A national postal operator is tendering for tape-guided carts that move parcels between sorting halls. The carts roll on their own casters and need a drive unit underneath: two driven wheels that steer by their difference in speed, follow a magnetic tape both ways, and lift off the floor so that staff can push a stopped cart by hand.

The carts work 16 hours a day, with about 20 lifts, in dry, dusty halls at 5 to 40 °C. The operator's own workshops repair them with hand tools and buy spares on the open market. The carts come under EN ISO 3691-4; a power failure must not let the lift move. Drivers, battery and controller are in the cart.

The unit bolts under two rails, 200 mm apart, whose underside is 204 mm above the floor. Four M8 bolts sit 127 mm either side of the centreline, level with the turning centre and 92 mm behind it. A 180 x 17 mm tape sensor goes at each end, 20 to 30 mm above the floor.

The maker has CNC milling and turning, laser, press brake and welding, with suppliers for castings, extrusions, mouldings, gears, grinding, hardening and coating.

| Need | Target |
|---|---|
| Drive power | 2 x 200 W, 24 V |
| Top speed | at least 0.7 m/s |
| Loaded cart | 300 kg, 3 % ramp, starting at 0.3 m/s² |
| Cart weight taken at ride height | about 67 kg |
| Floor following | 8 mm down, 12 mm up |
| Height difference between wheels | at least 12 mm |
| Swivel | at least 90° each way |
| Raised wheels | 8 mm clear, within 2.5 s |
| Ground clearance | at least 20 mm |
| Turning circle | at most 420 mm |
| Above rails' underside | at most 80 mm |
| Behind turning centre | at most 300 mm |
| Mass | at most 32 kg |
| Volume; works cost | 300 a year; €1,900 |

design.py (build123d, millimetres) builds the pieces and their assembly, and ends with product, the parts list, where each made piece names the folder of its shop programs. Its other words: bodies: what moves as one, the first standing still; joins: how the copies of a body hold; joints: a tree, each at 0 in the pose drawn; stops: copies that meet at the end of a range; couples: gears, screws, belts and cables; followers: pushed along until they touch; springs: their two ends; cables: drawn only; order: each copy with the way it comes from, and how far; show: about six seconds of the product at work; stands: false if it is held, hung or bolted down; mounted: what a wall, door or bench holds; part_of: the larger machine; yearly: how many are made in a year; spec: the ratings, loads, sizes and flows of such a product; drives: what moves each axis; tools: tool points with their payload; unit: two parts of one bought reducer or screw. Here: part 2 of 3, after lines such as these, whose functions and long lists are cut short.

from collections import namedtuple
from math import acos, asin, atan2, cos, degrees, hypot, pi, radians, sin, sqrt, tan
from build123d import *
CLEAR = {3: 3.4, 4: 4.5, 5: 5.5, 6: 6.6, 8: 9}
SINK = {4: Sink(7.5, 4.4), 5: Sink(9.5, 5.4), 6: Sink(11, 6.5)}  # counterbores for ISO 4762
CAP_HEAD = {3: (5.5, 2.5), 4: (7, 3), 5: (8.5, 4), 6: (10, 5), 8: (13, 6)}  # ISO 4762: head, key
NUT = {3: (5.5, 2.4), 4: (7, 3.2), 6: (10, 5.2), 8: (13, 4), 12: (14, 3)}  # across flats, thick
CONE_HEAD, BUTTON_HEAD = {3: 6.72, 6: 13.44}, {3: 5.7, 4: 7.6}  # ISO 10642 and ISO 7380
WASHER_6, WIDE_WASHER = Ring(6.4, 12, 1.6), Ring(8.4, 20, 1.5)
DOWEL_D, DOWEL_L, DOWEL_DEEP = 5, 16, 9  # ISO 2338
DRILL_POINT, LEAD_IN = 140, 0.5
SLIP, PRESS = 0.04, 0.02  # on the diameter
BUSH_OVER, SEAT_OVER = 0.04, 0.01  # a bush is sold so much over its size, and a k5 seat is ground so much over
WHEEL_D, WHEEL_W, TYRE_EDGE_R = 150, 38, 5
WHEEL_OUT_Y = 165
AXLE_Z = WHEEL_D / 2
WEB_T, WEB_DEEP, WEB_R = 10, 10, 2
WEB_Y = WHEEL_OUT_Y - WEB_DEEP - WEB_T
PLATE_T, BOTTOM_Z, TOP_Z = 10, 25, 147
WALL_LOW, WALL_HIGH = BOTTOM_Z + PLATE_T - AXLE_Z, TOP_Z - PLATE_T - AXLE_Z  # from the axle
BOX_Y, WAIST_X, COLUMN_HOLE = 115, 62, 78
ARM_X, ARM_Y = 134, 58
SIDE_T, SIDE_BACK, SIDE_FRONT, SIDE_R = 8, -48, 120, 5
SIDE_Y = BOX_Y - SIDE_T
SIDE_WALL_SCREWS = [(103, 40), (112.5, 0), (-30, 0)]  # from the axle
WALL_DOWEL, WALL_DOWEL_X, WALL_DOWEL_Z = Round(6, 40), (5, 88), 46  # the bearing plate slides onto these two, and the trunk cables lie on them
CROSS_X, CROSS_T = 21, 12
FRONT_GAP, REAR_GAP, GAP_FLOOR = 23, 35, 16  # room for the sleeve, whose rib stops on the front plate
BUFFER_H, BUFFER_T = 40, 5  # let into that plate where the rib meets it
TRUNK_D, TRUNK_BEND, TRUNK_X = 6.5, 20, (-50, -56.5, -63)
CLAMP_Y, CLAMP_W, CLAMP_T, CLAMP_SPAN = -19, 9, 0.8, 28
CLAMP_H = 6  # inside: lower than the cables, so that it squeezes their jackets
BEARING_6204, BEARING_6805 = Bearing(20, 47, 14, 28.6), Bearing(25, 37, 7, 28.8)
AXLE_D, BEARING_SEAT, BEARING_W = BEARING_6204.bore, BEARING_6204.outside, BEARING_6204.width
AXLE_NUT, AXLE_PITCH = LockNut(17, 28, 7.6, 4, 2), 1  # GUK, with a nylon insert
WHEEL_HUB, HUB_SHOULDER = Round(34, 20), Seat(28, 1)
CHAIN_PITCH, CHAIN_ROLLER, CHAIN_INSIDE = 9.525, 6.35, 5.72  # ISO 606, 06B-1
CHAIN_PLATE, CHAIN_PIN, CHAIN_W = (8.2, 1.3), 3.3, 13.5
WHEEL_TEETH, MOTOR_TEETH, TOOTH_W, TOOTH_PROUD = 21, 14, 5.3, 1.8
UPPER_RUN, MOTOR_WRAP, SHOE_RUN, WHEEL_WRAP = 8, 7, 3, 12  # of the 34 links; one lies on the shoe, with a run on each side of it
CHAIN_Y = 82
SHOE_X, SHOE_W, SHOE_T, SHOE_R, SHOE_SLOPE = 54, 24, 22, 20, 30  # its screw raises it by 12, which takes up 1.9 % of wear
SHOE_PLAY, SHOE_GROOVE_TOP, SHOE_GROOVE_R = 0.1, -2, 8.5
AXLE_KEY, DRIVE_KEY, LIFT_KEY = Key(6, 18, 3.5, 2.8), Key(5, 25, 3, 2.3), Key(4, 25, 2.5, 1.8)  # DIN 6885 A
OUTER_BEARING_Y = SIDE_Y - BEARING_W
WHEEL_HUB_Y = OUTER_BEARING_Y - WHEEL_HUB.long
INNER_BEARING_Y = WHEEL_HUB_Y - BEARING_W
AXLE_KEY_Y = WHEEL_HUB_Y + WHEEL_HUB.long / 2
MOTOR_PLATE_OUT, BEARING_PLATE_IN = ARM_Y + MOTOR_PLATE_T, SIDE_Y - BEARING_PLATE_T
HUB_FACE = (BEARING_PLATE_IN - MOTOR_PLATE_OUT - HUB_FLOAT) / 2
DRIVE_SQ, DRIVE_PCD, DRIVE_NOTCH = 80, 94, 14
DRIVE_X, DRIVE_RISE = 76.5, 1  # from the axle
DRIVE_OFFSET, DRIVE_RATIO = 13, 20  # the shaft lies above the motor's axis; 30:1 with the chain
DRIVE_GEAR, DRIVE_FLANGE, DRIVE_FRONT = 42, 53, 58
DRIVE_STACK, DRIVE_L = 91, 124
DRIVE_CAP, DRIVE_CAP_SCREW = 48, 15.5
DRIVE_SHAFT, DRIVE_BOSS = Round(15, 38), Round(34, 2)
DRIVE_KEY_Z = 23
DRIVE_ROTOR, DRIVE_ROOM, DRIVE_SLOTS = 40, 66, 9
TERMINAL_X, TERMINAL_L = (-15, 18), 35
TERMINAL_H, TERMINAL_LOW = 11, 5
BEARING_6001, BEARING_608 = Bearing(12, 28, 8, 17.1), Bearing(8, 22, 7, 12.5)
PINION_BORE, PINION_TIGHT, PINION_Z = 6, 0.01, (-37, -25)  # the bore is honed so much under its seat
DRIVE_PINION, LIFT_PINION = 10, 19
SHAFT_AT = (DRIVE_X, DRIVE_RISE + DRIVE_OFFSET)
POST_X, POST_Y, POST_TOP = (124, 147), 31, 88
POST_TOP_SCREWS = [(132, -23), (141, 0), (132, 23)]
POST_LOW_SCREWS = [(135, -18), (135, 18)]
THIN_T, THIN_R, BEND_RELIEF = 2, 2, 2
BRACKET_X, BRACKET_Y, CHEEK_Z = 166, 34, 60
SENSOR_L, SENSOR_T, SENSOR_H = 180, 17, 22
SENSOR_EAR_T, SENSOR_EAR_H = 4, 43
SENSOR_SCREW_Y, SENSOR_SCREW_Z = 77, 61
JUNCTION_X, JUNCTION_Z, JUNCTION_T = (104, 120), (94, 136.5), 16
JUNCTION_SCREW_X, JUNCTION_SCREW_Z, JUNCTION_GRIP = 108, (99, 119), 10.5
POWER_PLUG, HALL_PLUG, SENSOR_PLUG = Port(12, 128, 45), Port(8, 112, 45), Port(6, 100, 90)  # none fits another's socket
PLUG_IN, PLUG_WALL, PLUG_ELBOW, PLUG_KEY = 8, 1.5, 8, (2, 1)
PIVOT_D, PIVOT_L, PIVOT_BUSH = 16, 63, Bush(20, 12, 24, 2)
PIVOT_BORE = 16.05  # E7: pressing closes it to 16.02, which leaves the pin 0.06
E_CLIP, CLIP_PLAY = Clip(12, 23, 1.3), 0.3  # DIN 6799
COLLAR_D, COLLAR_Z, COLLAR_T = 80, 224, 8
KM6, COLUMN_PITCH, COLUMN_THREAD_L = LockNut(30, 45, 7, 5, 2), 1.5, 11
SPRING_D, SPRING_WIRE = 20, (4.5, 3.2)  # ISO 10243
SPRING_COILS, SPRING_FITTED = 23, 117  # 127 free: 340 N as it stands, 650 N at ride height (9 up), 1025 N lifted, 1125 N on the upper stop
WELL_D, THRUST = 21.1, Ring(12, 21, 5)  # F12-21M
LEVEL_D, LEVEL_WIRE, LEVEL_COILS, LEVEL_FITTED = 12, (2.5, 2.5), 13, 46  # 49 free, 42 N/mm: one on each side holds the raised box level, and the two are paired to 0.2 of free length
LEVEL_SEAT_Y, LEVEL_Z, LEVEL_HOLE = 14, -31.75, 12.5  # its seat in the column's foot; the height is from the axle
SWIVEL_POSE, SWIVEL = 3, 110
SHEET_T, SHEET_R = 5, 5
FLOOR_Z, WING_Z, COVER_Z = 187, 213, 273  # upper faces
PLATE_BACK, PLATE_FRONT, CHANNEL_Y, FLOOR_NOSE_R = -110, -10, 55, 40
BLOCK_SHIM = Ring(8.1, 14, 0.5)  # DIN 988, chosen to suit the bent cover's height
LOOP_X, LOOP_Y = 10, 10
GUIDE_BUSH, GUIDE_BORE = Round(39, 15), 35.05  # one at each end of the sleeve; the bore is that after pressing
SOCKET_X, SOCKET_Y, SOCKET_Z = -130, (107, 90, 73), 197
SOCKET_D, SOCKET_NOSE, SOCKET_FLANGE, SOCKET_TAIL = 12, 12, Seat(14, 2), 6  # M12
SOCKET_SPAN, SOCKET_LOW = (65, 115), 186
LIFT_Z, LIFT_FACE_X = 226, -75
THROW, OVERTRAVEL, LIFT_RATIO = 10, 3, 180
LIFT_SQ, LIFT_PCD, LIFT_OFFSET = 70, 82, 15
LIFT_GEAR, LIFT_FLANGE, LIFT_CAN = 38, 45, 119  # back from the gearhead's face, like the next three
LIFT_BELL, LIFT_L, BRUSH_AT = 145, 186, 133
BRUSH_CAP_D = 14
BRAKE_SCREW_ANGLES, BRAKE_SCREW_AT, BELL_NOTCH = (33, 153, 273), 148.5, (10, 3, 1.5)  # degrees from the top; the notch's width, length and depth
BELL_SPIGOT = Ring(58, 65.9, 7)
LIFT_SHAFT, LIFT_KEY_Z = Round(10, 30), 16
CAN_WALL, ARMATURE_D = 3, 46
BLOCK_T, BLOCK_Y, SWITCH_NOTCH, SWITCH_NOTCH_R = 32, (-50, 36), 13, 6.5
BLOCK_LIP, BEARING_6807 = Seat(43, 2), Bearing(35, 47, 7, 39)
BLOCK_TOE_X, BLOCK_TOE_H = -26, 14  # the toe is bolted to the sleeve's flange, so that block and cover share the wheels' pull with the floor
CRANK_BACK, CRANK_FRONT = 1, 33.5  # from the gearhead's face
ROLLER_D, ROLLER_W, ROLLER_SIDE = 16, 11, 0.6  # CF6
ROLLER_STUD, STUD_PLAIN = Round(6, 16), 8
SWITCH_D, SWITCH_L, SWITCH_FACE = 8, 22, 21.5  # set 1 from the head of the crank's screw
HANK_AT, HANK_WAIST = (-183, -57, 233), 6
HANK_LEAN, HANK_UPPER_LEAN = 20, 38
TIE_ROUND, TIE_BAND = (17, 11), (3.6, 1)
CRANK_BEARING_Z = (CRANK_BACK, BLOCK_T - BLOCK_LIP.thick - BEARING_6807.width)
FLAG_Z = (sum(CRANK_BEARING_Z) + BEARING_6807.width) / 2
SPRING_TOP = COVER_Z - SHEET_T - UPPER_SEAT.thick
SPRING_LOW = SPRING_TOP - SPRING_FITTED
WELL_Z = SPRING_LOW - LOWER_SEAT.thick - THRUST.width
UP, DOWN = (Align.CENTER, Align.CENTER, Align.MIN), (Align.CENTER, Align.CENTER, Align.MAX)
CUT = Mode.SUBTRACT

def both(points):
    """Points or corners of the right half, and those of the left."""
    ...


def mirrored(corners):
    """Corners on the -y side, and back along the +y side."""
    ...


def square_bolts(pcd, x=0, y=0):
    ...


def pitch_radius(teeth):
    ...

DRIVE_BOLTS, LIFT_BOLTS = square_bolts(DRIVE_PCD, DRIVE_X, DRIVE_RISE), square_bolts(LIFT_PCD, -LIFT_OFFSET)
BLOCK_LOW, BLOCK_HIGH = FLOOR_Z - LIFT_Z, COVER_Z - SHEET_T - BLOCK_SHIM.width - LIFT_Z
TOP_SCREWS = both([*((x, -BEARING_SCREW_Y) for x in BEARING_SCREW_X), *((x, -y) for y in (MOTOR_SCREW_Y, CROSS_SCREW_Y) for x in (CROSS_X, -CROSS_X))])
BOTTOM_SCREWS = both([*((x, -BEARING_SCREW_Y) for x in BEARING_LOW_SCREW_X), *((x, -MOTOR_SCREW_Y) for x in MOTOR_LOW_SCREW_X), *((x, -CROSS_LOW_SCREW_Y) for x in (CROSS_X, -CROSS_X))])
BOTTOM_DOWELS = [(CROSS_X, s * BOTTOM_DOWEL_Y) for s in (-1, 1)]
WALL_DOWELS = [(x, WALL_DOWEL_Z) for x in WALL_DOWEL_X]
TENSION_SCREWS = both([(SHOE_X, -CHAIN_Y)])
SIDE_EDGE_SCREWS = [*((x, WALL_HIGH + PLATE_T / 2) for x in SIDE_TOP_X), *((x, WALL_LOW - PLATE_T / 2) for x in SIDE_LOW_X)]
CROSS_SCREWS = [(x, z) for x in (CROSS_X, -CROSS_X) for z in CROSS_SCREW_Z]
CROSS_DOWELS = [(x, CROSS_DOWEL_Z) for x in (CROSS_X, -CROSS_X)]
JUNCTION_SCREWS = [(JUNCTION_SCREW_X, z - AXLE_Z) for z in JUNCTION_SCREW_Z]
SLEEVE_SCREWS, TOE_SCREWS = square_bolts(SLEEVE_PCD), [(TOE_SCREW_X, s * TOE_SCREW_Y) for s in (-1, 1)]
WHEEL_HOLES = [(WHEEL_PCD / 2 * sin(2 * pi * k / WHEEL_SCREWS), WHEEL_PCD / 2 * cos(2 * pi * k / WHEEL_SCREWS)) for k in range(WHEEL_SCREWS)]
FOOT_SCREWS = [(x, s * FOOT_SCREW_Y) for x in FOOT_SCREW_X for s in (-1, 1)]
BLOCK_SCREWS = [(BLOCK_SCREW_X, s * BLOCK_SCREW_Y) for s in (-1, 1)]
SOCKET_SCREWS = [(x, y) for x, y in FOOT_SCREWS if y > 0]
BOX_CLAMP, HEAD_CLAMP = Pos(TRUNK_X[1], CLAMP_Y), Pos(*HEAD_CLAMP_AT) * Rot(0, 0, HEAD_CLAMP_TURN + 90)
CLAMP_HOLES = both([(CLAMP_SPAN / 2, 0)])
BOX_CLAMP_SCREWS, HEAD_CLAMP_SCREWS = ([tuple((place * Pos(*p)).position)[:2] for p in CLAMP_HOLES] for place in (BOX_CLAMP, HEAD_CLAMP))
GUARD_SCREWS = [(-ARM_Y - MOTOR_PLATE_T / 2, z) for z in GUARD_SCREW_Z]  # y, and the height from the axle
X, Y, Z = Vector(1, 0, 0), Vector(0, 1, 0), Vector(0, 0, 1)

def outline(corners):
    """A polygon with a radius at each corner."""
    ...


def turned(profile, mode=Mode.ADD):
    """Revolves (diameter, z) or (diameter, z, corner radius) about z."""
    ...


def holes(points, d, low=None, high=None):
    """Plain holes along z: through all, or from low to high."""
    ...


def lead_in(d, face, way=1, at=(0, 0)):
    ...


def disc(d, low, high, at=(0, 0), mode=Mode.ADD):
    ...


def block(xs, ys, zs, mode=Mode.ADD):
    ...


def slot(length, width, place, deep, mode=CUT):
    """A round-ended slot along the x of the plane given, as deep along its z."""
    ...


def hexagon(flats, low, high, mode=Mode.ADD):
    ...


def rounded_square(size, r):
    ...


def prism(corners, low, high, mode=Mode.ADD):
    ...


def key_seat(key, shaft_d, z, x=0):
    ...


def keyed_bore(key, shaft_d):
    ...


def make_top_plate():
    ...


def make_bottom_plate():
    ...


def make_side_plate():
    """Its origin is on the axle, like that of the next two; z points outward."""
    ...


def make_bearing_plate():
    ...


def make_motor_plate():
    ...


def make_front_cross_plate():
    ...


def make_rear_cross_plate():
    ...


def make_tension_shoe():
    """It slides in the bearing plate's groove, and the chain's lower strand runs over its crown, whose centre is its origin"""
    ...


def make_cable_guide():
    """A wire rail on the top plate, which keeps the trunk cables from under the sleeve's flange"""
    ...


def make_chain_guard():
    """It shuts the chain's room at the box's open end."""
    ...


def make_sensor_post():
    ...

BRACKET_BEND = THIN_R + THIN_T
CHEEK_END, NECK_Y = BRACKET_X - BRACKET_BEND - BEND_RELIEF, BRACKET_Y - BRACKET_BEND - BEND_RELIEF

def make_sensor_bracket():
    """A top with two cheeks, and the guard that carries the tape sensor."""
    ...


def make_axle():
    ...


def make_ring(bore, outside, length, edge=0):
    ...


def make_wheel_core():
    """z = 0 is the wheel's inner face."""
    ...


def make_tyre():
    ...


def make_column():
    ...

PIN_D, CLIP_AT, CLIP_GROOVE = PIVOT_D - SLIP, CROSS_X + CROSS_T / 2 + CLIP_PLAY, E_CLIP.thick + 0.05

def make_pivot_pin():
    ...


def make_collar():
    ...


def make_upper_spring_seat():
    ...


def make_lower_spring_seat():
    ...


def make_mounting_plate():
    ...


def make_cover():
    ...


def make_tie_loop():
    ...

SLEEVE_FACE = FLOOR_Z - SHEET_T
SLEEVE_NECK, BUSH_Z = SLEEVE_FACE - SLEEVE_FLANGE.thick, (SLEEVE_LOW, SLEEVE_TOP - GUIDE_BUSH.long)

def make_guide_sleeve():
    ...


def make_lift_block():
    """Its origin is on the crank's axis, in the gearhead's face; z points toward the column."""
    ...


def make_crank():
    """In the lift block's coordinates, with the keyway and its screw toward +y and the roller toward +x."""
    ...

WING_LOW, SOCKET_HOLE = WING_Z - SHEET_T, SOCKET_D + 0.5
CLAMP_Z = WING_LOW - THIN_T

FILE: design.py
def make_socket_bracket():
    """It hangs under the left wing on two of the cover's screws, and bears the trunk cables' clamp and sockets"""
    section = [(PLATE_FRONT, WING_LOW, 0), (PLATE_FRONT, WING_LOW - THIN_T, 0), (SOCKET_X + THIN_T, WING_LOW - THIN_T, THIN_R),
               (SOCKET_X + THIN_T, SOCKET_LOW, 0), (SOCKET_X, SOCKET_LOW, 0), (SOCKET_X, WING_LOW, BRACKET_BEND)]
    with BuildPart() as bracket:
        extrude(Plane.XZ.offset(-SOCKET_SPAN[0]) * outline(section), SOCKET_SPAN[1] - SOCKET_SPAN[0], dir=Y)
        holes(SOCKET_SCREWS, CLEAR[6])
        with Locations(*((*p, WING_LOW) for p in HEAD_CLAMP_SCREWS)):
            CounterSinkHole(CLEAR[3] / 2, CONE_HEAD[3] / 2, 2 * THIN_T, 90)
        with Locations(*(Location((SOCKET_X, y, SOCKET_Z), (0, 90, 0)) for y in SOCKET_Y)):
            Cylinder(SOCKET_HOLE / 2, 4 * THIN_T, mode=CUT)
    return bracket.part


# ---- Bought: fasteners, bearings, chain
def make_cap_screw(d, length):
    head, key = CAP_HEAD[d]
    tip = min(0.12 * d, 0.6)
    with BuildPart() as screw:
        turned([(0, -length), (d - 2 * tip, -length), (d, tip - length), (d, 0), (head, 0), (head, 0.9 * d), (head - 0.18 * d, d), (0, d)])
        hexagon(key, 0.45 * d, d, CUT)
    return screw.part


def make_button_screw(d, length):
    head, high = BUTTON_HEAD[d], 0.55 * d
    with BuildPart() as screw:
        turned([(0, -length), (0.78 * d, -length), (d, 0.12 * d - length), (d, 0), (head, 0), (head, 0.1 * d), (1.6 * d, 0.35 * d, d / 2), (0.85 * d, high), (0, high)])
        hexagon(CAP_HEAD[d][1] - 0.5, 0.4 * high, high, CUT)
    return screw.part


def make_countersunk_screw(d, length):
    with BuildPart() as screw:
        turned([(0, -length), (0.8 * d, -length), (d, 0.1 * d - length), (d, (d - CONE_HEAD[d]) / 2), (CONE_HEAD[d], 0), (0, 0)])
        hexagon(2 * d / 3, -0.43 * d, 0, CUT)
    return screw.part


def make_nut(d, insert=0):
    """insert: the height of a collar with a nylon ring."""
    flats, thick = NUT[d]
    with BuildPart() as nut:
        hexagon(flats, 0, thick)
        turned([(d, 0), (flats, 0), (1.2 * flats, 0.06 * flats), (1.2 * flats, thick - 0.06 * flats), (flats, thick), (d, thick)], Mode.INTERSECT)
        if insert:
            turned([(d, thick), (0.94 * flats, thick), (0.8 * flats, thick + insert), (d, thick + insert)])
    return nut.part


def make_slotted_nut(thread, outside, thick, slot_w, slot_deep):
    with BuildPart() as nut:
        turned([(thread, 0), (outside, 0), (outside, thick - 2), (outside - 4, thick), (thread, thick)])
        with PolarLocations(outside / 2, 4, start_angle=45):
            Box(2 * slot_deep, slot_w, 2 * thick, mode=CUT)
    return nut.part


def make_dowel(d, length):
    with BuildPart() as dowel:
        disc(d, 0, length)
        chamfer(dowel.edges().filter_by(GeomType.CIRCLE), d / 10)
    return dowel.part


def make_key(key):
    """It lies along z on y = 0."""
    with BuildPart() as bar:
        slot(key.long, key.square, Plane((0, 0, 0), x_dir=Z, z_dir=Y), key.square, Mode.ADD)
    return bar.part


def make_e_clip():
    groove, outside, thick = E_CLIP
    with BuildPart() as clip:
        disc(outside, 0, thick)
        holes([(0, 0)], groove)
        prism(mirrored([(0, -0.42 * groove, 0), (outside / 2, -0.42 * groove, 0)]), 0, thick, CUT)
    return clip.part


def make_inner_ring(bearing):
    return make_ring(bearing.bore, bearing.inner_ring, bearing.width, 0.3)


def make_outer_ring(bearing):
    return make_ring(bearing.inner_ring + 0.1, bearing.outside, bearing.width, 0.3)


def make_pivot_bush():
    nominal, long, flange, thick = PIVOT_BUSH
    outside, end = nominal + BUSH_OVER, thick - long
    with BuildPart() as bush:
        turned([(PIVOT_BORE, end), (outside - 1, end), (outside, end + LEAD_IN), (outside, 0), (flange, 0), (flange, thick), (PIVOT_BORE, thick)])
    return bush.part


def make_guide_bush():
    outside, long = GUIDE_BUSH.d + BUSH_OVER, GUIDE_BUSH.long
    return make_ring(GUIDE_BORE, outside, long, 0.4)


def make_stop_buffer():
    with BuildPart() as pad:
        Box(REAR_GAP - FRONT_GAP, BUFFER_H, BUFFER_T, align=DOWN)
    return pad.part


def make_spring(outside, section, coils, fitted):
    """With ground ends."""
    wide, thick = section
    pitch, r = fitted / coils, (outside - wide) / 2
    wire = Plane.XZ * outline([(r + i * wide / 2, j * thick / 2, 1) for i, j in ((-1, -1), (1, -1), (1, 1), (-1, 1))])
    turn = Edge.make_helix(pitch, pitch, r)
    with BuildPart() as spring:
        add(Solid.sweep(wire, Wire([Pos(0, 0, k * pitch) * turn for k in range(coils)]), is_frenet=True))
        for low, high in ((-pitch, 0), (fitted, fitted + pitch)):
            block((-outside, outside), (-outside, outside), (low, high), CUT)
    return spring.part


def sprocket_teeth(teeth):
    """Teeth about z = 0, with a gap toward +y."""
    with BuildSketch() as wheel:
        Circle(pitch_radius(teeth) + TOOTH_PROUD)
        with PolarLocations(pitch_radius(teeth), teeth, start_angle=90):
            Circle(CHAIN_ROLLER / 2 + 0.1, mode=CUT)
            Polygon((-1.5, -2.85), (3, -4.55), (3, 4.55), (-1.5, 2.85), align=None, mode=CUT)
    return wheel.sketch


def make_wheel_sprocket():
    """Its hub's ends bear on the bearings' inner rings."""
    teeth, low, high = sprocket_teeth(WHEEL_TEETH), WHEEL_HUB_Y - CHAIN_Y, OUTER_BEARING_Y - CHAIN_Y
    with BuildPart() as sprocket:
        extrude(teeth, TOOTH_W / 2, both=True)
        disc(HUB_SHOULDER.d, low, high)
        disc(WHEEL_HUB.d, low + HUB_SHOULDER.thick, high - HUB_SHOULDER.thick)
        keyed_bore(AXLE_KEY, AXLE_D)
    return sprocket.part


def make_motor_sprocket():
    """It runs in two bearings of its own, which take the chain's pull; the gearhead's shaft only plugs into it."""
    teeth, end = sprocket_teeth(MOTOR_TEETH), HUB_FACE + BEARING_6805.width
    with BuildPart() as sprocket:
        extrude(teeth, TOOTH_W / 2, both=True)
        disc(HUB_SHOULDER.d, -HUB_FACE, HUB_FACE)
        disc(BEARING_6805.bore + SEAT_OVER, -end, end)
        chamfer([*sprocket.edges().group_by(Axis.Z)[0], *sprocket.edges().group_by(Axis.Z)[-1]], LEAD_IN)
        keyed_bore(DRIVE_KEY, DRIVE_SHAFT.d)
        lead_in(DRIVE_SHAFT.d, -end, -1)
    return sprocket.part


SHAFT = Vector(SHAFT_AT)
CHAIN_TILT = degrees(atan2(SHAFT.Y, SHAFT.X) - asin((pitch_radius(WHEEL_TEETH) - pitch_radius(MOTOR_TEETH)) / SHAFT.length))  # of the upper strand


def chain_rollers():
    """Clockwise from the top of the wheel's sprocket: the upper strand, the motor's sprocket, the lower strand over the shoe, the wheel's sprocket."""
    upper = [Vector(k * CHAIN_PITCH, pitch_radius(WHEEL_TEETH)).rotate(Axis.Z, CHAIN_TILT) for k in range(UPPER_RUN + 1)]
    motor = [SHAFT + (upper[-1] - SHAFT).rotate(Axis.Z, -k * 360 / MOTOR_TEETH) for k in range(1, MOTOR_WRAP + 1)]
    wheel = [upper[0].rotate(Axis.Z, k * 360 / WHEEL_TEETH) for k in range(WHEEL_WRAP, 0, -1)]
    span, run = wheel[0] - motor[-1], range(1, SHOE_RUN + 1)
    link, rise = span.normalized() * CHAIN_PITCH, degrees(acos((span.length / CHAIN_PITCH - 1) / (2 * SHOE_RUN)))
    lower = [*(motor[-1] + link.rotate(Axis.Z, -rise) * k for k in run), *(wheel[0] - link.rotate(Axis.Z, rise) * k for k in reversed(run))]
    return [*upper, *motor, *lower, *wheel]


ROLLERS = chain_rollers()


def shoe_height():
    """From the axle, with the crown against the link that lies on it."""
    a, b = ROLLERS[UPPER_RUN + MOTOR_WRAP + SHOE_RUN:][:2]
    slope = (a.Y - b.Y) / (a.X - b.X)
    return a.Y + slope * (SHOE_X - a.X) - (SHOE_R + CHAIN_PLATE[0] / 2) * hypot(1, slope)


def make_chain():
    high, thick = CHAIN_PLATE
    with BuildPart() as chain:
        links = []
        for k, (a, b) in enumerate(zip(ROLLERS, [*ROLLERS[1:], ROLLERS[0]])):
            shape = outline(mirrored([(-(CHAIN_PITCH + high) / 2, -high / 2, high / 2), ((CHAIN_PITCH + high) / 2, -high / 2, high / 2)]))
            inner = CHAIN_INSIDE / 2 + (thick + 0.1) * (k % 2)
            links += [Solid.extrude(Plane((a + b) / 2 + Z * z, x_dir=b - a, z_dir=Z) * shape, Z * thick) for z in (inner, -inner - thick)]
            links += [Solid.make_cylinder(d / 2, w, Plane(a - Z * w / 2)) for d, w in ((CHAIN_ROLLER, CHAIN_INSIDE), (CHAIN_PIN, CHAIN_W))]
        add(links)
    return chain.part


# ---- Bought: the drive gear motor. Its origin is the middle of the gearhead's face, and z points along the shaft
def drive_frame():
    half, inner = DRIVE_SQ / 2, DRIVE_SQ / 2 - DRIVE_NOTCH
    return both([(-inner, -half, 1), (inner, -half, 1), (inner, -inner, 6), (half, -inner, 1), (half, inner, 1), (inner, inner, 6)])


def make_gearhead(size, pcd, bolt, length, offset, shaft_d, boss=None):
    with BuildPart() as case:
        prism(rounded_square(size, 3), -length, 0)
        if boss:
            disc(boss.d, 0, boss.long, (offset, 0))
        holes([(0, 0)], size - 8, -length, -10)
        holes([(offset, 0)], shaft_d + SLIP)
        holes(square_bolts(pcd), CLEAR[bolt])
    return case.part


def make_output_shaft(shaft, key, key_z, wheel_d):
    """With the last wheel of the train."""
    with BuildPart() as output:
        turned([(0, -30), (shaft.d, -30), (shaft.d, -22), (wheel_d, -22), (wheel_d, -10.2), (shaft.d, -10.2), (shaft.d, shaft.long - LEAD_IN), (shaft.d - 1, shaft.long), (0, shaft.long)])
        key_seat(key, shaft.d, key_z)
    return output.part


def make_drive_front_shield():
    with BuildPart() as shield:
        prism(rounded_square(DRIVE_SQ, 3), -DRIVE_FLANGE, -DRIVE_GEAR)
        prism(drive_frame(), -DRIVE_FRONT, -DRIVE_FLANGE)
        holes([(0, 0)], DRIVE_ROOM, -DRIVE_FRONT, -DRIVE_FLANGE + 1)
        holes([(0, 0)], BEARING_6001.outside, -DRIVE_FLANGE, -DRIVE_GEAR - 2)
        holes([(0, 0)], BEARING_6001.inner_ring + 3)
        holes(square_bolts(DRIVE_PCD), CLEAR[6])
    return shield.part


def make_drive_stator():
    with BuildPart() as stator:
        prism(drive_frame(), -DRIVE_STACK, -DRIVE_FRONT)
        holes([(0, 0)], DRIVE_ROTOR + 1)
        with PolarLocations(DRIVE_ROTOR / 2 + 7, DRIVE_SLOTS):
            Cylinder(5, 2 * DRIVE_L, mode=CUT)
    return stator.part


def make_drive_winding():
    with BuildPart() as winding:
        with Locations((0, 0, -DRIVE_STACK)), PolarLocations(DRIVE_ROTOR / 2 + 7, DRIVE_SLOTS):
            Cylinder(4.9, DRIVE_STACK - DRIVE_FRONT, align=UP)
        for low in (-DRIVE_FRONT, -DRIVE_STACK - 5):
            turned([(DRIVE_ROTOR + 3, low), (DRIVE_ROOM - 1, low), (DRIVE_ROOM - 1, low + 5), (DRIVE_ROTOR + 3, low + 5)])
    return winding.part


HALL_Z, REAR_BEARING_Z = -DRIVE_STACK - 18, -DRIVE_L + 6
LEAD_WAY = (0, -DRIVE_STACK - 11)  # x and z of the hole that takes the leads up


def make_drive_rear_shield():
    with BuildPart() as shield:
        prism(drive_frame(), -DRIVE_L, -DRIVE_STACK)
        holes([(0, 0)], DRIVE_ROOM, HALL_Z, -DRIVE_STACK)
        holes([(0, 0)], BEARING_6001.outside, REAR_BEARING_Z, HALL_Z)
        holes([(0, 0)], BEARING_6001.inner_ring + 3, REAR_BEARING_Z - 1, HALL_Z)
        turned([(DRIVE_CAP - 1, -DRIVE_L), (DRIVE_CAP, -DRIVE_L), (DRIVE_CAP, 1 - DRIVE_L), (DRIVE_CAP - 1, 1 - DRIVE_L)], CUT)
        holes([(0, s * DRIVE_CAP_SCREW) for s in (-1, 1)], 4, -DRIVE_L, 3 - DRIVE_L)
        with Locations(Location((LEAD_WAY[0], 0, LEAD_WAY[1]), (-90, 0, 0))):
            Cylinder(6, DRIVE_SQ, align=UP, mode=CUT)
    return shield.part


def make_hall_board():
    with BuildPart() as board:
        disc(DRIVE_ROOM - 4, 0, 1.6)
        holes([(0, 0)], BEARING_6001.bore + 6)
        with Locations((0, 0, 1.6)), PolarLocations(DRIVE_ROTOR / 2 - 3, 3, start_angle=50, angular_range=120):
            Box(1.5, 4, 4, align=UP)
    return board.part


def make_terminal_cover():
    low, back, front = DRIVE_SQ / 2, -DRIVE_L, TERMINAL_L - DRIVE_L
    side = [(low, back, 0), (low + TERMINAL_LOW, back, 1), (low + TERMINAL_H, back + TERMINAL_L / 2, 20), (low + TERMINAL_H, front, 1), (low, front, 0)]
    with BuildPart() as cover:
        extrude(Plane.YZ.offset(TERMINAL_X[0]) * outline(side), TERMINAL_X[1] - TERMINAL_X[0], dir=X)
        block((TERMINAL_X[0] + 4, TERMINAL_X[1] - 7), (low, low + TERMINAL_H - 3), (back + 14, front - 2), CUT)
        block((TERMINAL_X[0] + 4, TERMINAL_X[1] - 7), (low + 2, low + TERMINAL_H - 3), (front - 3, front), CUT)
        slot(10, 6, Plane((TERMINAL_X[1], low + TERMINAL_LOW, back + TERMINAL_L / 2), x_dir=X, z_dir=Y), TERMINAL_H)
    return cover.part


def make_pinion(d):
    return make_ring(PINION_BORE - PINION_TIGHT, d, PINION_Z[1] - PINION_Z[0], 0.3)


def make_drive_rotor():
    shaft = BEARING_6001.bore
    with BuildPart() as rotor:
        turned([(0, REAR_BEARING_Z), (shaft, REAR_BEARING_Z), (shaft, HALL_Z + 7), (DRIVE_ROTOR - 2, HALL_Z + 7), (DRIVE_ROTOR - 2, HALL_Z + 10), (shaft + 4, HALL_Z + 10),
                (shaft + 4, -DRIVE_STACK), (DRIVE_ROTOR, -DRIVE_STACK), (DRIVE_ROTOR, -DRIVE_FRONT), (shaft + 4, -DRIVE_FRONT), (shaft + 4, -DRIVE_FLANGE + 1),
                (shaft, -DRIVE_FLANGE + 1), (shaft, PINION_Z[0]), (PINION_BORE, PINION_Z[0]), (PINION_BORE, PINION_Z[1]), (0, PINION_Z[1])])
    return rotor.part


# ---- Bought: the lift gear motor, with its origin and z likewise
CAN_BORE, BELL_WALL_Z = LIFT_SQ - 2 * CAN_WALL, BEARING_608.width - LIFT_BELL + 1
LEAD_AT, BRAKE_LEAD_AT = (35, LIFT_BELL - 4), (55, LIFT_L - 14)  # degrees from the top toward -y, and back from the face
LEAD_HOLE, LEAD_END, MAGNET_D = 3.8, 22, 56


def radial(angle, back, r):
    """A place on the lift motor whose z points away from its axis."""
    return Rot(0, 0, angle) * Location((0, r, -back), (-90, 0, 0))


def make_lift_flange():
    with BuildPart() as flange:
        prism(rounded_square(LIFT_SQ, 10), -LIFT_FLANGE, -LIFT_GEAR)
        holes([(0, 0)], BEARING_608.outside)
        holes(square_bolts(LIFT_PCD), CLEAR[5])
    return flange.part


def make_lift_can():
    """With its two magnets."""
    with BuildPart() as can:
        disc(LIFT_SQ, -LIFT_CAN, -LIFT_FLANGE)
        holes([(0, 0)], ARMATURE_D + 1)
        for low, high in ((-LIFT_CAN, 10 - LIFT_CAN), (-LIFT_FLANGE - 10, -LIFT_FLANGE)):
            holes([(0, 0)], CAN_BORE, low, high)
        for s in (-1, 1):
            block((s * 20, s * (CAN_BORE / 2 - 1)), (-6, 6), (-LIFT_CAN, -LIFT_FLANGE), CUT)
    return can.part


def make_lift_end_bell():
    with BuildPart() as bell:
        disc(LIFT_SQ, -LIFT_BELL, -LIFT_CAN)
        holes([(0, 0)], CAN_BORE - 10, BELL_WALL_Z, -LIFT_CAN)
        holes([(0, 0)], BEARING_608.outside)
        turned([(d, -LIFT_BELL - z) for d, z in ((BELL_SPIGOT.bore, 0), (BELL_SPIGOT.bore, BELL_SPIGOT.width), (BELL_SPIGOT.outside, BELL_SPIGOT.width), (BELL_SPIGOT.outside, 0))])
        with Locations(*(radial(a, BRAKE_SCREW_AT, 0) for a in BRAKE_SCREW_ANGLES)):
            Cylinder(3 / 2, LIFT_SQ, align=UP, mode=CUT)
        with Locations(*(radial(a, LIFT_BELL - BELL_NOTCH[1] / 2, LIFT_SQ / 2) for a in BRAKE_SCREW_ANGLES)):
            Box(*BELL_NOTCH, align=DOWN, mode=CUT)
        with Locations(*(radial(a, BRUSH_AT - 2, 0) for a in (0, 180))):
            Cylinder(4, LIFT_SQ, align=UP, mode=CUT)
        with Locations(*(radial(a, BRUSH_AT, LIFT_SQ / 2 - 5) for a in (0, 180))):
            Cylinder(BRUSH_CAP_D / 2, LIFT_SQ, align=UP, mode=CUT)
        with Locations(radial(*LEAD_AT, LEAD_END)):
            Cylinder(LEAD_HOLE / 2, LIFT_SQ, align=UP, mode=CUT)
    return bell.part


COMMUTATOR_D = 20


def make_brush():
    """Screw cap, holder and carbon; z = 0 is the cap's seat."""
    with BuildPart() as brush:
        disc(BRUSH_CAP_D, 0, 5)
        block((-0.6, 0.6), (-5, 5), (3.5, 5), CUT)
        disc(7.9, COMMUTATOR_D / 2 + 5.05 - LIFT_SQ / 2, 0, (0, -2))
    return brush.part


def make_lift_brake():
    """Its cover, and the magnet that stands behind the disc."""
    with BuildPart() as brake:
        turned([(0, -LIFT_L), (LIFT_SQ, -LIFT_L, 4), (LIFT_SQ, -LIFT_BELL), (CAN_BORE + 2, -LIFT_BELL), (CAN_BORE + 2, 2 - LIFT_L), (MAGNET_D, 2 - LIFT_L),
                (MAGNET_D, -LIFT_BELL - 6.2), (12, -LIFT_BELL - 6.2), (12, 2 - LIFT_L), (0, 2 - LIFT_L)])
        with Locations(radial(*BRAKE_LEAD_AT, MAGNET_D / 2 + 1)):
            Cylinder(LEAD_HOLE / 2, LIFT_SQ, align=UP, mode=CUT)
        with Locations(*(radial(a, BRAKE_SCREW_AT, 0) for a in BRAKE_SCREW_ANGLES)):
            Cylinder(CLEAR[3] / 2, LIFT_SQ, align=UP, mode=CUT)
    return brake.part


def make_armature():
    shaft, front, back = BEARING_608.bore, -LIFT_FLANGE - 12, 12 - LIFT_CAN
    with BuildPart() as armature:
        turned([(0, -LIFT_BELL - 6), (50, -LIFT_BELL - 6), (50, -LIFT_BELL - 2), (shaft, -LIFT_BELL - 2), (shaft, BELL_WALL_Z), (11, BELL_WALL_Z), (11, BELL_WALL_Z + 2),
                (COMMUTATOR_D, BELL_WALL_Z + 2), (COMMUTATOR_D, -LIFT_CAN - 1), (ARMATURE_D - 8, -LIFT_CAN + 3), (ARMATURE_D - 8, back), (ARMATURE_D, back), (ARMATURE_D, front),
                (ARMATURE_D - 8, front), (ARMATURE_D - 8, front + 8), (11, front + 8), (11, -LIFT_FLANGE), (shaft, -LIFT_FLANGE), (shaft, PINION_Z[0]),
                (PINION_BORE, PINION_Z[0]), (PINION_BORE, PINION_Z[1]), (0, PINION_Z[1])])
    return armature.part


def make_grommet():
    with BuildPart() as grommet:
        turned([(LEAD_HOLE, 0), (9, 0), (9, 3, 1), (LEAD_HOLE, 3)])
    return grommet.part


# ---- Bought: roller, sensors and plugs
def make_roller_stud():
    with BuildPart() as stud:
        turned([(0, -ROLLER_STUD.long), (ROLLER_STUD.d, -ROLLER_STUD.long), (ROLLER_STUD.d, 0), (11, 0), (11, ROLLER_SIDE - 0.05), (8, ROLLER_SIDE - 0.05),
                (8, ROLLER_SIDE + ROLLER_W + 0.05), (11, ROLLER_SIDE + ROLLER_W + 0.05), (11, 2 * ROLLER_SIDE + ROLLER_W), (0, 2 * ROLLER_SIDE + ROLLER_W)])
        hexagon(3, ROLLER_W - 2, 2 * ROLLER_SIDE + ROLLER_W, CUT)
    return stud.part


SENSOR_BACK = BRACKET_X - THIN_T


def make_tape_sensor():
    with BuildPart() as sensor:
        block((SENSOR_BACK - SENSOR_T, SENSOR_BACK), (-SENSOR_L / 2, SENSOR_L / 2), (BOTTOM_Z, BOTTOM_Z + SENSOR_H))
        block((SENSOR_BACK - SENSOR_EAR_T, SENSOR_BACK), (-SENSOR_L / 2, SENSOR_L / 2), (BOTTOM_Z, BOTTOM_Z + SENSOR_EAR_H))
        chamfer(sensor.edges().filter_by(Axis.Y).group_by(Axis.X)[0], 1)
        block((CHEEK_END - 1, SENSOR_BACK), (-BRACKET_Y - 2, BRACKET_Y + 2), (CHEEK_Z - 2, POST_TOP), CUT)
        with Locations(*(Location((SENSOR_BACK, s * SENSOR_SCREW_Y, SENSOR_SCREW_Z), (0, 90, 0)) for s in (-1, 1))):
            Cylinder(CLEAR[4] / 2, SENSOR_T, mode=CUT)
    return sensor.part


def make_plug_nose(port, play=0):
    """It goes in along -z, with a key on one side only."""
    (wide, proud), r = PLUG_KEY, (port.d + play) / 2
    with BuildPart() as nose:
        disc(2 * r, -PLUG_IN, 0)
        block((-(wide + play) / 2, (wide + play) / 2), (0, r + proud), (-PLUG_IN, 0))
    return nose.part


def on_port(port):
    """In the junction's coordinates: a socket's mouth, with z outward and the plug's lead toward -x."""
    return Location(Plane((JUNCTION_X[1], port.z - AXLE_Z, JUNCTION_T / 2), x_dir=-Z, z_dir=X)) * Rot(0, 0, port.turn)


def make_junction():
    """In the motor plate's coordinates, on z = 0: three sockets toward +x, and the trunk cables toward -x."""
    with BuildPart() as junction:
        block(JUNCTION_X, [z - AXLE_Z for z in JUNCTION_Z], (0, JUNCTION_T))
        fillet(junction.edges().filter_by(Axis.X), 1.5)
        holes(JUNCTION_SCREWS, CLEAR[3])
        holes(JUNCTION_SCREWS, 6, JUNCTION_GRIP)
        for port in (POWER_PLUG, HALL_PLUG, SENSOR_PLUG):
            add(on_port(port) * make_plug_nose(port, 0.1), mode=CUT)
    return junction.part


def plug_outlet(port):
    """Where its lead leaves, toward -x."""
    return -port.d / 2 - PLUG_ELBOW, 0, PLUG_ELBOW


def make_plug(port):
    """Angled."""
    nose = make_plug_nose(port)
    with BuildPart() as plug:
        disc(port.d + 2 * PLUG_WALL, 0, PLUG_ELBOW + port.d / 2)
        fillet(plug.edges().sort_by(Axis.Z)[-1], PLUG_WALL)
        with Locations(Location(plug_outlet(port), (0, 90, 0))):
            Cylinder(port.d / 2 - 0.5, port.d / 2 + PLUG_ELBOW, align=UP)
        add(nose)
    return plug.part

def make_socket(pins, pin_d, circle):
    """It goes in from behind the panel, whose back is z = 0."""
    flange, thick = SOCKET_FLANGE
    with BuildPart() as socket:
        turned([(0, -SOCKET_TAIL), (10, -SOCKET_TAIL), (10, -thick), (flange, -thick), (flange, 0), (SOCKET_D, 0), (SOCKET_D, SOCKET_NOSE), (9, SOCKET_NOSE), (9, 4), (0, 4)])
        block((-0.7, 0.7), (3.8, 5), (4, SOCKET_NOSE))
        with Locations((0, 0, 4)), PolarLocations(circle / 2, pins, start_angle=45):
            Cylinder(pin_d / 2, 6, align=UP)
    return socket.part


def make_lift_plug():
    with BuildPart() as plug:
        Box(10, 10, 20, align=UP)
        block((-1.5, 1.5), (5, 6.5), (8, 18))
        with Locations((0, 0, 12)), GridLocations(3, 3, 3, 3):
            Box(2.2, 2.2, 8, align=UP, mode=CUT)
    return plug.part


def make_cable_clamp():
    """A saddle over the three trunk cables, which run along y."""
    inner, r, t, end = len(TRUNK_X) * TRUNK_D / 2, TRUNK_D / 2 - 0.2, CLAMP_T, CLAMP_SPAN / 2 + 4
    side = [(inner, CLAMP_H, r), (inner, 0, 0.3 + t), (end, 0, 0), (end, t, 0), (inner + t, t, 0.3), (inner + t, CLAMP_H + t, r + t)]
    with BuildPart() as clamp:
        extrude(Plane.XZ * outline([*side, *((-x, z, radius) for x, z, radius in reversed(side))]), CLAMP_W / 2, both=True)
        holes(CLAMP_HOLES, CLEAR[3])
    return clamp.part


def make_cable_tie():
    """Drawn up round the hank, which runs along z."""
    (long, wide), (band, thick), head = TIE_ROUND, TIE_BAND, 5
    with BuildPart() as tie:
        with BuildSketch():
            RectangleRounded(long + 2 * thick, wide + 2 * thick, 3 + thick)
            RectangleRounded(long, wide, 3, mode=CUT)
        extrude(amount=band / 2, both=True)
        with Locations((-(long + head) / 2, -2, 0)):
            Box(head, head, head + 1)
    return tie.part


# ---- Places
HALVES = [Location(), Rot(0, 0, 180)]
HEAD = Rot(0, 0, -SWIVEL_POSE)
FLIP = Rot(180, 0, 0)
WHEEL_TURN = CHAIN_TILT - 3 * 360 / WHEEL_TEETH


def outward(y, x=0, z=0):
    """In the right half, y from the column, x and z from the axle; its own z points outward and its y up."""
    return Location((x, -y, AXLE_Z + z), (90, 0, 0))


def on_axle(y):
    return outward(y) * Rot(0, 0, WHEEL_TURN)


def along_x(x, y, z, way=1):
    """Its own z points along x, and its y up."""
    return Location(Plane((x, y, z), x_dir=Y * way, z_dir=X * way))


def each_half(place, piece):
    return [half * place * piece for half in HALVES]


def all_halves(places, piece):
    return [half * place * piece for half in HALVES for place in places]


DRIVE = outward(ARM_Y, DRIVE_X, DRIVE_RISE)
OUTPUT = outward(ARM_Y, *SHAFT_AT) * Rot(0, 0, Y.get_signed_angle(ROLLERS[UPPER_RUN] - SHAFT, Z))
SPROCKET, JUNCTION = OUTPUT * Pos(0, 0, CHAIN_Y - ARM_Y), outward(MOTOR_PLATE_OUT)
BLOCK = HEAD * along_x(LIFT_FACE_X, 0, LIFT_Z)
LIFT, CRANK = BLOCK * Pos(-LIFT_OFFSET, 0, 0), BLOCK * Rot(0, 0, -90)
ROLLER = CRANK * Pos(THROW, 0, CRANK_FRONT)
CROSS = along_x(CROSS_X + CROSS_T / 2, 0, AXLE_Z, -1)
LEVEL = outward(LEVEL_SEAT_Y, 0, LEVEL_Z)
LIFT_PLUG, HANK = HEAD * Location((-214, -58, 228), (180, 0, 0)), HEAD * Location(HANK_AT, (0, -HANK_LEAN, 0))


def key_top(key, shaft_d):
    return shaft_d / 2 - key.in_shaft + key.square


if __name__ == "__main__":
    m3x6, m3x16, m4x10, m4x12 = make_cap_screw(3, 6), make_cap_screw(3, 16), make_cap_screw(4, 10), make_cap_screw(4, 12)
    m5x12, m5x16, m5x55 = make_cap_screw(5, 12), make_cap_screw(5, 16), make_cap_screw(5, 55)
    m6x20, m6x25, m6x30, m6x65, m8x20 = *(make_cap_screw(6, length) for length in (20, 25, 30, 65)), make_cap_screw(8, 20)
    washer_6, dowel, clamp, buffer = make_ring(*WASHER_6), make_dowel(DOWEL_D, DOWEL_L), make_cable_clamp(), make_stop_buffer()
    clamp_screw, clamp_bolt, clamp_nut = make_button_screw(3, 8), make_countersunk_screw(3, 8), make_nut(3, 1.6)
    wide_washer, loop, brush, socket = make_ring(*WIDE_WASHER), make_tie_loop(), make_brush(), make_socket(3, 1.5, 4.6)
    grommet, block_screw, foot_nut, shim = make_grommet(), make_countersunk_screw(6, 16), make_nut(6), make_ring(*BLOCK_SHIM)
    crank_inner, crank_outer, guide_bush = make_inner_ring(BEARING_6807), make_outer_ring(BEARING_6807), make_guide_bush()
    switch, switch_nut, socket_nut = make_dowel(SWITCH_D, SWITCH_L), make_nut(SWITCH_D), make_nut(SOCKET_D)
    lift_inner, lift_outer = make_inner_ring(BEARING_608), make_outer_ring(BEARING_608)
    axle_bearings = [outward(y) for y in (INNER_BEARING_Y, OUTER_BEARING_Y)]
    sprocket_bearings = [SPROCKET * Pos(0, 0, z) for z in (-HUB_FACE - BEARING_6805.width, HUB_FACE)]
    drive_bearings = [DRIVE * Pos(0, 0, z) for z in (-DRIVE_FLANGE + 1, REAR_BEARING_Z)]
    lift_bearings = [LIFT * Pos(0, 0, z) for z in (-LIFT_FLANGE, BELL_WALL_Z - BEARING_608.width)]
    sensor_bolts = [along_x(SENSOR_BACK - SENSOR_EAR_T, s * SENSOR_SCREW_Y, SENSOR_SCREW_Z) for s in (-1, 1)]
    switches = [BLOCK * Location((0, 0, FLAG_Z), (0, s * 90, 0)) for s in (1, -1)]
    sockets = [HEAD * along_x(SOCKET_X + THIN_T, y, SOCKET_Z, -1) for y in SOCKET_Y]

    assembly = Compound(children=[
        HEAD * make_mounting_plate(),  # Mounting plate-1
        HEAD * make_cover(),  # Cover-1
        *[HEAD * Pos(LOOP_X, s * LOOP_Y, COVER_Z) * loop for s in (-1, 1)],  # Tie loop
        *[HEAD * Pos(*p, WING_Z + SHEET_T) * washer_6 for p in FOOT_SCREWS],  # Foot washer
        *[HEAD * Pos(*p, WING_Z + SHEET_T + WASHER_6.width) * m6x30 for p in FOOT_SCREWS],  # Foot screw
        *[HEAD * Pos(*p, WING_LOW - THIN_T * (p in SOCKET_SCREWS)) * FLIP * foot_nut for p in FOOT_SCREWS],  # Foot nut
        *[HEAD * Pos(*p, LIFT_Z + BLOCK_HIGH) * shim for p in BLOCK_SCREWS],  # Block shim
        *[HEAD * Pos(*p, COVER_Z) * wide_washer for p in BLOCK_SCREWS],  # Cover washer
        *[HEAD * Pos(*p, COVER_Z + WIDE_WASHER.width) * m8x20 for p in BLOCK_SCREWS],  # Cover screw
        HEAD * make_guide_sleeve(),  # Guide sleeve-1
        *[Pos(0, 0, z) * guide_bush for z in BUSH_Z],  # Guide bush
        *[HEAD * Pos(*p, FLOOR_Z) * m5x12 for p in SLEEVE_SCREWS],  # Sleeve screw
        HEAD * make_socket_bracket(),  # Socket bracket-1
        *[place * socket for place in sockets[:2]],  # Socket
        sockets[2] * make_socket(12, 0.6, 6),  # Signal socket-1
        *[place * Pos(0, 0, THIN_T) * socket_nut for place in sockets],  # Socket nut
        *[HEAD * Pos(*p, WING_LOW) * clamp_bolt for p in HEAD_CLAMP_SCREWS],  # Clamp bolt
        *[HEAD * Pos(*p, CLAMP_Z - CLAMP_T) * FLIP * clamp_nut for p in HEAD_CLAMP_SCREWS],  # Clamp nut
        BLOCK * make_lift_block(),  # Lift block-1
        *[HEAD * Pos(*p, SLEEVE_FACE) * FLIP * block_screw for p in BLOCK_SCREWS],  # Block screw
        *[HEAD * Pos(*p, FLOOR_Z + BLOCK_TOE_H) * m6x25 for p in TOE_SCREWS],  # Toe screw
        *[BLOCK * Pos(0, 0, z) * crank_outer for z in CRANK_BEARING_Z],  # Crank bearing outer
        *[BLOCK * Pos(0, 0, z) * crank_inner for z in CRANK_BEARING_Z],  # Crank bearing inner
        CRANK * make_crank(),  # Crank-1
        CRANK * Pos(0, LIFT_SHAFT.d / 2 - LIFT_KEY.in_shaft, LIFT_KEY_Z) * make_key(LIFT_KEY),  # Crank key-1
        CRANK * Location((0, key_top(LIFT_KEY, LIFT_SHAFT.d) + 10, FLAG_Z), (-90, 0, 0)) * m4x10,  # Crank screw-1
        ROLLER * make_roller_stud(),  # Roller stud-1
        ROLLER * Pos(0, 0, ROLLER_SIDE) * make_ring(8 + SLIP, ROLLER_D, ROLLER_W, 0.3),  # Roller-1
        *[place * Pos(0, 0, SWITCH_FACE) * switch for place in switches],  # Lift switch
        *[place * Pos(0, 0, BLOCK_Y[1]) * switch_nut for place in switches],  # Switch nut
        LIFT * make_gearhead(LIFT_SQ, LIFT_PCD, 5, LIFT_GEAR, LIFT_OFFSET, LIFT_SHAFT.d),  # Lift gearhead-1
        CRANK * make_output_shaft(LIFT_SHAFT, LIFT_KEY, LIFT_KEY_Z, 30),  # Lift shaft-1
        LIFT * make_lift_flange(),  # Lift motor flange-1
        LIFT * make_lift_can(),  # Lift motor can-1
        LIFT * make_lift_end_bell(),  # Lift end bell-1
        LIFT * make_lift_brake(),  # Lift brake-1
        *[LIFT * radial(a, BRAKE_SCREW_AT, LIFT_SQ / 2) * m3x6 for a in BRAKE_SCREW_ANGLES],  # Brake cover screw
        LIFT * make_armature(),  # Lift armature-1
        LIFT * Pos(0, 0, PINION_Z[0]) * make_pinion(LIFT_PINION),  # Lift pinion-1
        *[place * lift_outer for place in lift_bearings],  # Armature bearing outer
        *[place * lift_inner for place in lift_bearings],  # Armature bearing inner
        *[LIFT * radial(a, BRUSH_AT, LIFT_SQ / 2 - 5) * brush for a in (0, 180)],  # Brush
        *[LIFT * radial(*at, LIFT_SQ / 2) * grommet for at in (LEAD_AT, BRAKE_LEAD_AT)],  # Lead grommet
        *[BLOCK * Pos(*p, -LIFT_FLANGE) * FLIP * m5x55 for p in LIFT_BOLTS],  # Lift motor bolt
        LIFT_PLUG * make_lift_plug(),  # Lift plug-1
        HANK * make_cable_tie(),  # Cable tie-1
        Pos(0, 0, SPRING_TOP) * FLIP * make_upper_spring_seat(),  # Upper spring seat-1
        Pos(0, 0, SPRING_LOW) * make_spring(SPRING_D, SPRING_WIRE, SPRING_COILS, SPRING_FITTED),  # Spring-1
        Pos(0, 0, SPRING_LOW) * make_lower_spring_seat(),  # Lower spring seat-1
        Pos(0, 0, WELL_Z + THRUST.width / 2) * make_ring(THRUST.bore, THRUST.outside - 0.2, THRUST.width / 2, 0.3),  # Thrust bearing upper-1
        Pos(0, 0, WELL_Z) * make_ring(THRUST.bore + 0.2, THRUST.outside, THRUST.width / 2),  # Thrust bearing lower-1
        Location() * make_column(),  # Column-1
        Pos(0, 0, COLLAR_Z) * make_collar(),  # Collar-1
        Pos(0, 0, COLLAR_Z + COLLAR_T) * make_slotted_nut(*KM6),  # Collar nut-1
        along_x(0, 0, AXLE_Z) * make_pivot_pin(),  # Pivot pin-1
        *each_half(along_x(CLIP_AT, 0, AXLE_Z) * Rot(0, 0, -90), make_e_clip()),  # Pivot clip
        *each_half(LEVEL, make_spring(LEVEL_D, LEVEL_WIRE, LEVEL_COILS, LEVEL_FITTED)),  # Levelling spring
        CROSS * make_front_cross_plate(),  # Front cross plate-1
        *[CROSS * Pos(s * (FRONT_GAP + REAR_GAP) / 2, WALL_HIGH - BUFFER_H / 2, CROSS_T) * buffer for s in (1, -1)],  # Stop buffer
        HALVES[1] * CROSS * make_rear_cross_plate(),  # Rear cross plate-1
        *each_half(CROSS * Pos(0, 0, CROSS_T), make_pivot_bush()),  # Pivot bush
        Pos(0, 0, TOP_Z - PLATE_T) * make_top_plate(),  # Top plate-1
        Pos(0, 0, TOP_Z) * make_cable_guide(),  # Cable guide-1
        Pos(0, 0, TOP_Z) * BOX_CLAMP * clamp,  # Cable clamp-1
        HEAD * Pos(0, 0, CLAMP_Z) * HEAD_CLAMP * FLIP * clamp,  # Cable clamp-2
        *[Pos(*p, TOP_Z + CLAMP_T) * clamp_screw for p in BOX_CLAMP_SCREWS],  # Clamp screw
        *[Pos(*p, TOP_Z - SINK[5].deep) * m5x16 for p in TOP_SCREWS],  # Top screw
        Pos(0, 0, BOTTOM_Z) * make_bottom_plate(),  # Bottom plate-1
        *[Pos(*p, BOTTOM_Z + SINK[5].deep) * FLIP * m5x16 for p in BOTTOM_SCREWS],  # Bottom screw
        *[Pos(*p, BOTTOM_Z + PLATE_T - DOWEL_L / 2) * dowel for p in BOTTOM_DOWELS],  # Bottom dowel
        *each_half(outward(ARM_Y), make_motor_plate()),  # Motor plate
        *all_halves([outward(MOTOR_PLATE_OUT - SINK[6].deep, *p) for p in CROSS_SCREWS], m6x20),  # Cross screw
        *all_halves([outward(ARM_Y - DOWEL_L / 2, *p) for p in CROSS_DOWELS], dowel),  # Cross dowel
        *all_halves([outward(MOTOR_PLATE_OUT - DOWEL_DEEP, *p) for p in WALL_DOWELS], make_dowel(*WALL_DOWEL)),  # Wall dowel
        *each_half(along_x(SIDE_FRONT, 0, AXLE_Z), make_chain_guard()),  # Chain guard
        *all_halves([along_x(SIDE_FRONT + THIN_T, y, AXLE_Z + z) for y, z in GUARD_SCREWS], make_button_screw(4, 10)),  # Guard screw
        *each_half(outward(BEARING_PLATE_IN), make_bearing_plate()),  # Bearing plate
        *each_half(outward(SIDE_Y), make_side_plate()),  # Side plate
        *all_halves([outward(BOX_Y - SINK[4].deep, *p) for p in SIDE_WALL_SCREWS], m4x12),  # Bearing plate screw
        *all_halves([outward(BOX_Y - SINK[4].deep, *p) for p in SIDE_EDGE_SCREWS], m4x12),  # Side screw
        *all_halves(axle_bearings, make_outer_ring(BEARING_6204)),  # Axle bearing outer
        *all_halves(axle_bearings, make_inner_ring(BEARING_6204)),  # Axle bearing inner
        *each_half(on_axle(0), make_axle()),  # Axle
        *each_half(on_axle(AXLE_KEY_Y) * Pos(0, AXLE_D / 2 - AXLE_KEY.in_shaft, 0), make_key(AXLE_KEY)),  # Axle key
        *each_half(on_axle(CHAIN_Y), make_wheel_sprocket()),  # Wheel sprocket
        *each_half(on_axle(INNER_BEARING_Y) * FLIP, make_slotted_nut(*AXLE_NUT)),  # Axle nut
        *each_half(on_axle(WHEEL_OUT_Y - WHEEL_W), make_wheel_core()),  # Wheel core
        *each_half(on_axle(WHEEL_OUT_Y - WHEEL_W), make_tyre()),  # Tyre
        *all_halves([on_axle(WEB_Y + WEB_T) * Pos(*p) for p in WHEEL_HOLES], washer_6),  # Wheel washer
        *all_halves([on_axle(WEB_Y + WEB_T + WASHER_6.width) * Pos(*p) for p in WHEEL_HOLES], m6x20),  # Wheel screw
        *each_half(outward(CHAIN_Y), make_chain()),  # Chain
        *each_half(outward(MOTOR_PLATE_OUT + SHOE_PLAY, SHOE_X, shoe_height()), make_tension_shoe()),  # Tension shoe
        *[Pos(*p, BOTTOM_Z + PLATE_T - SINK[6].deep + 6) * FLIP * m6x20 for p in TENSION_SCREWS],  # Tension screw
        *each_half(SPROCKET, make_motor_sprocket()),  # Motor sprocket
        *all_halves(sprocket_bearings, make_outer_ring(BEARING_6805)),  # Sprocket bearing outer
        *all_halves(sprocket_bearings, make_inner_ring(BEARING_6805)),  # Sprocket bearing inner
        *each_half(OUTPUT * Pos(0, DRIVE_SHAFT.d / 2 - DRIVE_KEY.in_shaft, DRIVE_KEY_Z), make_key(DRIVE_KEY)),  # Drive key
        *each_half(OUTPUT, make_output_shaft(DRIVE_SHAFT, DRIVE_KEY, DRIVE_KEY_Z, 42)),  # Drive shaft
        *each_half(DRIVE * Rot(0, 0, 90), make_gearhead(DRIVE_SQ, DRIVE_PCD, 6, DRIVE_GEAR, DRIVE_OFFSET, DRIVE_SHAFT.d, DRIVE_BOSS)),  # Drive gearhead
        *each_half(DRIVE, make_drive_front_shield()),  # Drive front shield
        *each_half(DRIVE, make_drive_stator()),  # Drive stator
        *each_half(DRIVE, make_drive_winding()),  # Drive winding
        *each_half(DRIVE, make_drive_rear_shield()),  # Drive rear shield
        *each_half(DRIVE * Pos(0, 0, HALL_Z), make_hall_board()),  # Hall board
        *each_half(DRIVE, make_terminal_cover()),  # Terminal cover
        *each_half(DRIVE, make_drive_rotor()),  # Drive rotor
        *each_half(DRIVE * Pos(0, 0, PINION_Z[0]), make_pinion(DRIVE_PINION)),  # Drive pinion
        *all_halves(drive_bearings, make_outer_ring(BEARING_6001)),  # Rotor bearing outer
        *all_halves(drive_bearings, make_inner_ring(BEARING_6001)),  # Rotor bearing inner
        *all_halves([outward(ARM_Y - DRIVE_FLANGE, *p) * FLIP for p in DRIVE_BOLTS], m6x65),  # Drive motor bolt
        *each_half(JUNCTION, make_junction()),  # Junction
        *all_halves([JUNCTION * Pos(*p, JUNCTION_GRIP) for p in JUNCTION_SCREWS], m3x16),  # Junction screw
        *each_half(JUNCTION * on_port(POWER_PLUG), make_plug(POWER_PLUG)),  # Plug
        *each_half(JUNCTION * on_port(HALL_PLUG), make_plug(HALL_PLUG)),  # Hall plug
        *each_half(JUNCTION * on_port(SENSOR_PLUG), make_plug(SENSOR_PLUG)),  # Sensor plug
        *each_half(Pos(0, 0, BOTTOM_Z + PLATE_T), make_sensor_post()),  # Sensor post
        *all_halves([Pos(*p, BOTTOM_Z + SINK[5].deep) * FLIP for p in POST_LOW_SCREWS], m5x16),  # Post screw
        *each_half(Location(), make_sensor_bracket()),  # Sensor bracket
        *all_halves([Pos(*p, POST_TOP + THIN_T) for p in POST_TOP_SCREWS], m5x12),  # Bracket screw
        *each_half(Location(), make_tape_sensor()),  # Tape sensor
        *all_halves([place * FLIP for place in sensor_bolts], m4x12),  # Sensor screw
        *all_halves([place * Pos(0, 0, SENSOR_EAR_T + THIN_T) for place in sensor_bolts], make_nut(4, 1.8)),  # Sensor nut
    ])


# ---- The product
def made(name, material, finish, **more):
    return {name: {"folder": name.lower().replace(" ", "_"), "material": material, "finish": finish, **more}}


def bought(what, finish, *names, **more):
    return {name: {"bought": what, "finish": finish, **more} for name in names}


def thread(male, d, pitch, start, end):
    return {"male": male, "d": d, "pitch": pitch, "from": list(start), "to": list(end)}


def copies(name, first=1, last=None):
    return [f"{name}-{k}" for k in range(first, (last or first) + 1)]


def half_of(half, *counts):
    """The copies in half 0 (right) or 1 (left), from names or (name, how many in a half)."""
    return [copy for c in counts for name, n in [c if isinstance(c, tuple) else (c, 1)] for copy in copies(name, half * n + 1, half * n + n)]


def spot(place, *point):
    return list((place * Pos(*point)).position)


def way(place, *direction):
    return list((place * Pos(*direction)).position - place.position)


ALUMINIUM, BLACK_ANODISED, BLACK_PAINT, BLACKENED = "aluminium 6061-T6", "black anodised", "#1b1c22 paint", "blackened steel"
DRIVE_UNIT, DRIVE_GEARBOX = "brushless motor 24 V 200 W 3000 rpm, 80 frame, with Hall sensors", "spur gearbox 20:1, 16 N m, 80 frame"
LIFT_UNIT, LIFT_GEARBOX = "brushed DC motor 24 V 60 W 3000 rpm, 70 frame, with power-off brake", "spur gearbox 180:1, heavy type with hardened gears, 10 N m, 70 frame"
SIDES, PLUGS = ("right", "left"), ("Plug", "Hall plug", "Sensor plug")
SOCKET_THREAD = [thread(True, SOCKET_D, 1, (0, 0, 0), (0, 0, SOCKET_NOSE))]

pieces = {
    **{name: entry for n in ("Top plate", "Bottom plate", "Side plate", "Bearing plate", "Motor plate", "Front cross plate", "Rear cross plate", "Sensor post", "Lift block")
       for name, entry in made(n, ALUMINIUM, BLACK_ANODISED).items()},
    **made("Mounting plate", "structural steel S355", BLACK_PAINT), **made("Cover", "structural steel S355", BLACK_PAINT),  # S355MC, the grade for tight cold bends
    **made("Tie loop", "mild steel S235", BLACK_PAINT), **made("Cable guide", "mild steel S235", BLACKENED), **made("Tension shoe", "acetal (POM)", "black plastic"),
    **made("Sensor bracket", "stainless steel 304", BLACK_PAINT),  # not magnetic, for the tape sensor's sake
    **made("Socket bracket", "steel DC01", BLACK_PAINT), **made("Chain guard", "steel DC01", BLACK_PAINT),
    **made("Axle", "steel C45", BLACKENED),
    **made("Wheel core", "steel C45", "#3a4045 paint", inside="#1f2225 paint"),
    **made("Tyre", "rubber", "#f5c810 plastic"),  # polyurethane of 90 Shore A, cured on the core
    **made("Column", "steel C45", BLACKENED), **made("Collar", "steel C45", BLACKENED), **made("Pivot pin", "alloy steel 42CrMo4", "steel"),
    **made("Guide sleeve", "steel C45", BLACKENED), **made("Crank", "steel C45", BLACKENED),
    **made("Upper spring seat", "free-cutting steel 11SMnPb30", BLACKENED), **made("Lower spring seat", "free-cutting steel 11SMnPb30", BLACKENED),
    # Screws, the collar's nut and the roller's stud go in with medium thread locker; axle, clamp and sensor nuts lock by a nylon insert, and the tension screws by the shoes' acetal.
    **bought("ISO4762 M3x16", BLACKENED, "Junction screw"), **bought("ISO7380 M4x10", BLACKENED, "Guard screw"), **bought("ISO4762 M4x10", BLACKENED, "Crank screw"),
    **bought("ISO4762 M3x6", BLACKENED, "Brake cover screw"), **bought("ISO7380 M3x8", BLACKENED, "Clamp screw"), **bought("ISO10642 M3x8", BLACKENED, "Clamp bolt"), **bought("ISO10511 M3", "zinc steel", "Clamp nut"),
    **bought("ISO4762 M4x12", BLACKENED, "Side screw", "Bearing plate screw"), **bought("ISO4762 M4x12", "zinc steel", "Sensor screw"),
    **bought("ISO4762 M5x12", BLACKENED, "Sleeve screw", "Bracket screw"), **bought("ISO4762 M5x16", BLACKENED, "Top screw", "Bottom screw", "Post screw"),
    **bought("ISO4762 M5x55", BLACKENED, "Lift motor bolt"), **bought("ISO4762 M6x25", BLACKENED, "Toe screw"), **bought("ISO4762 M6x30", BLACKENED, "Foot screw"),
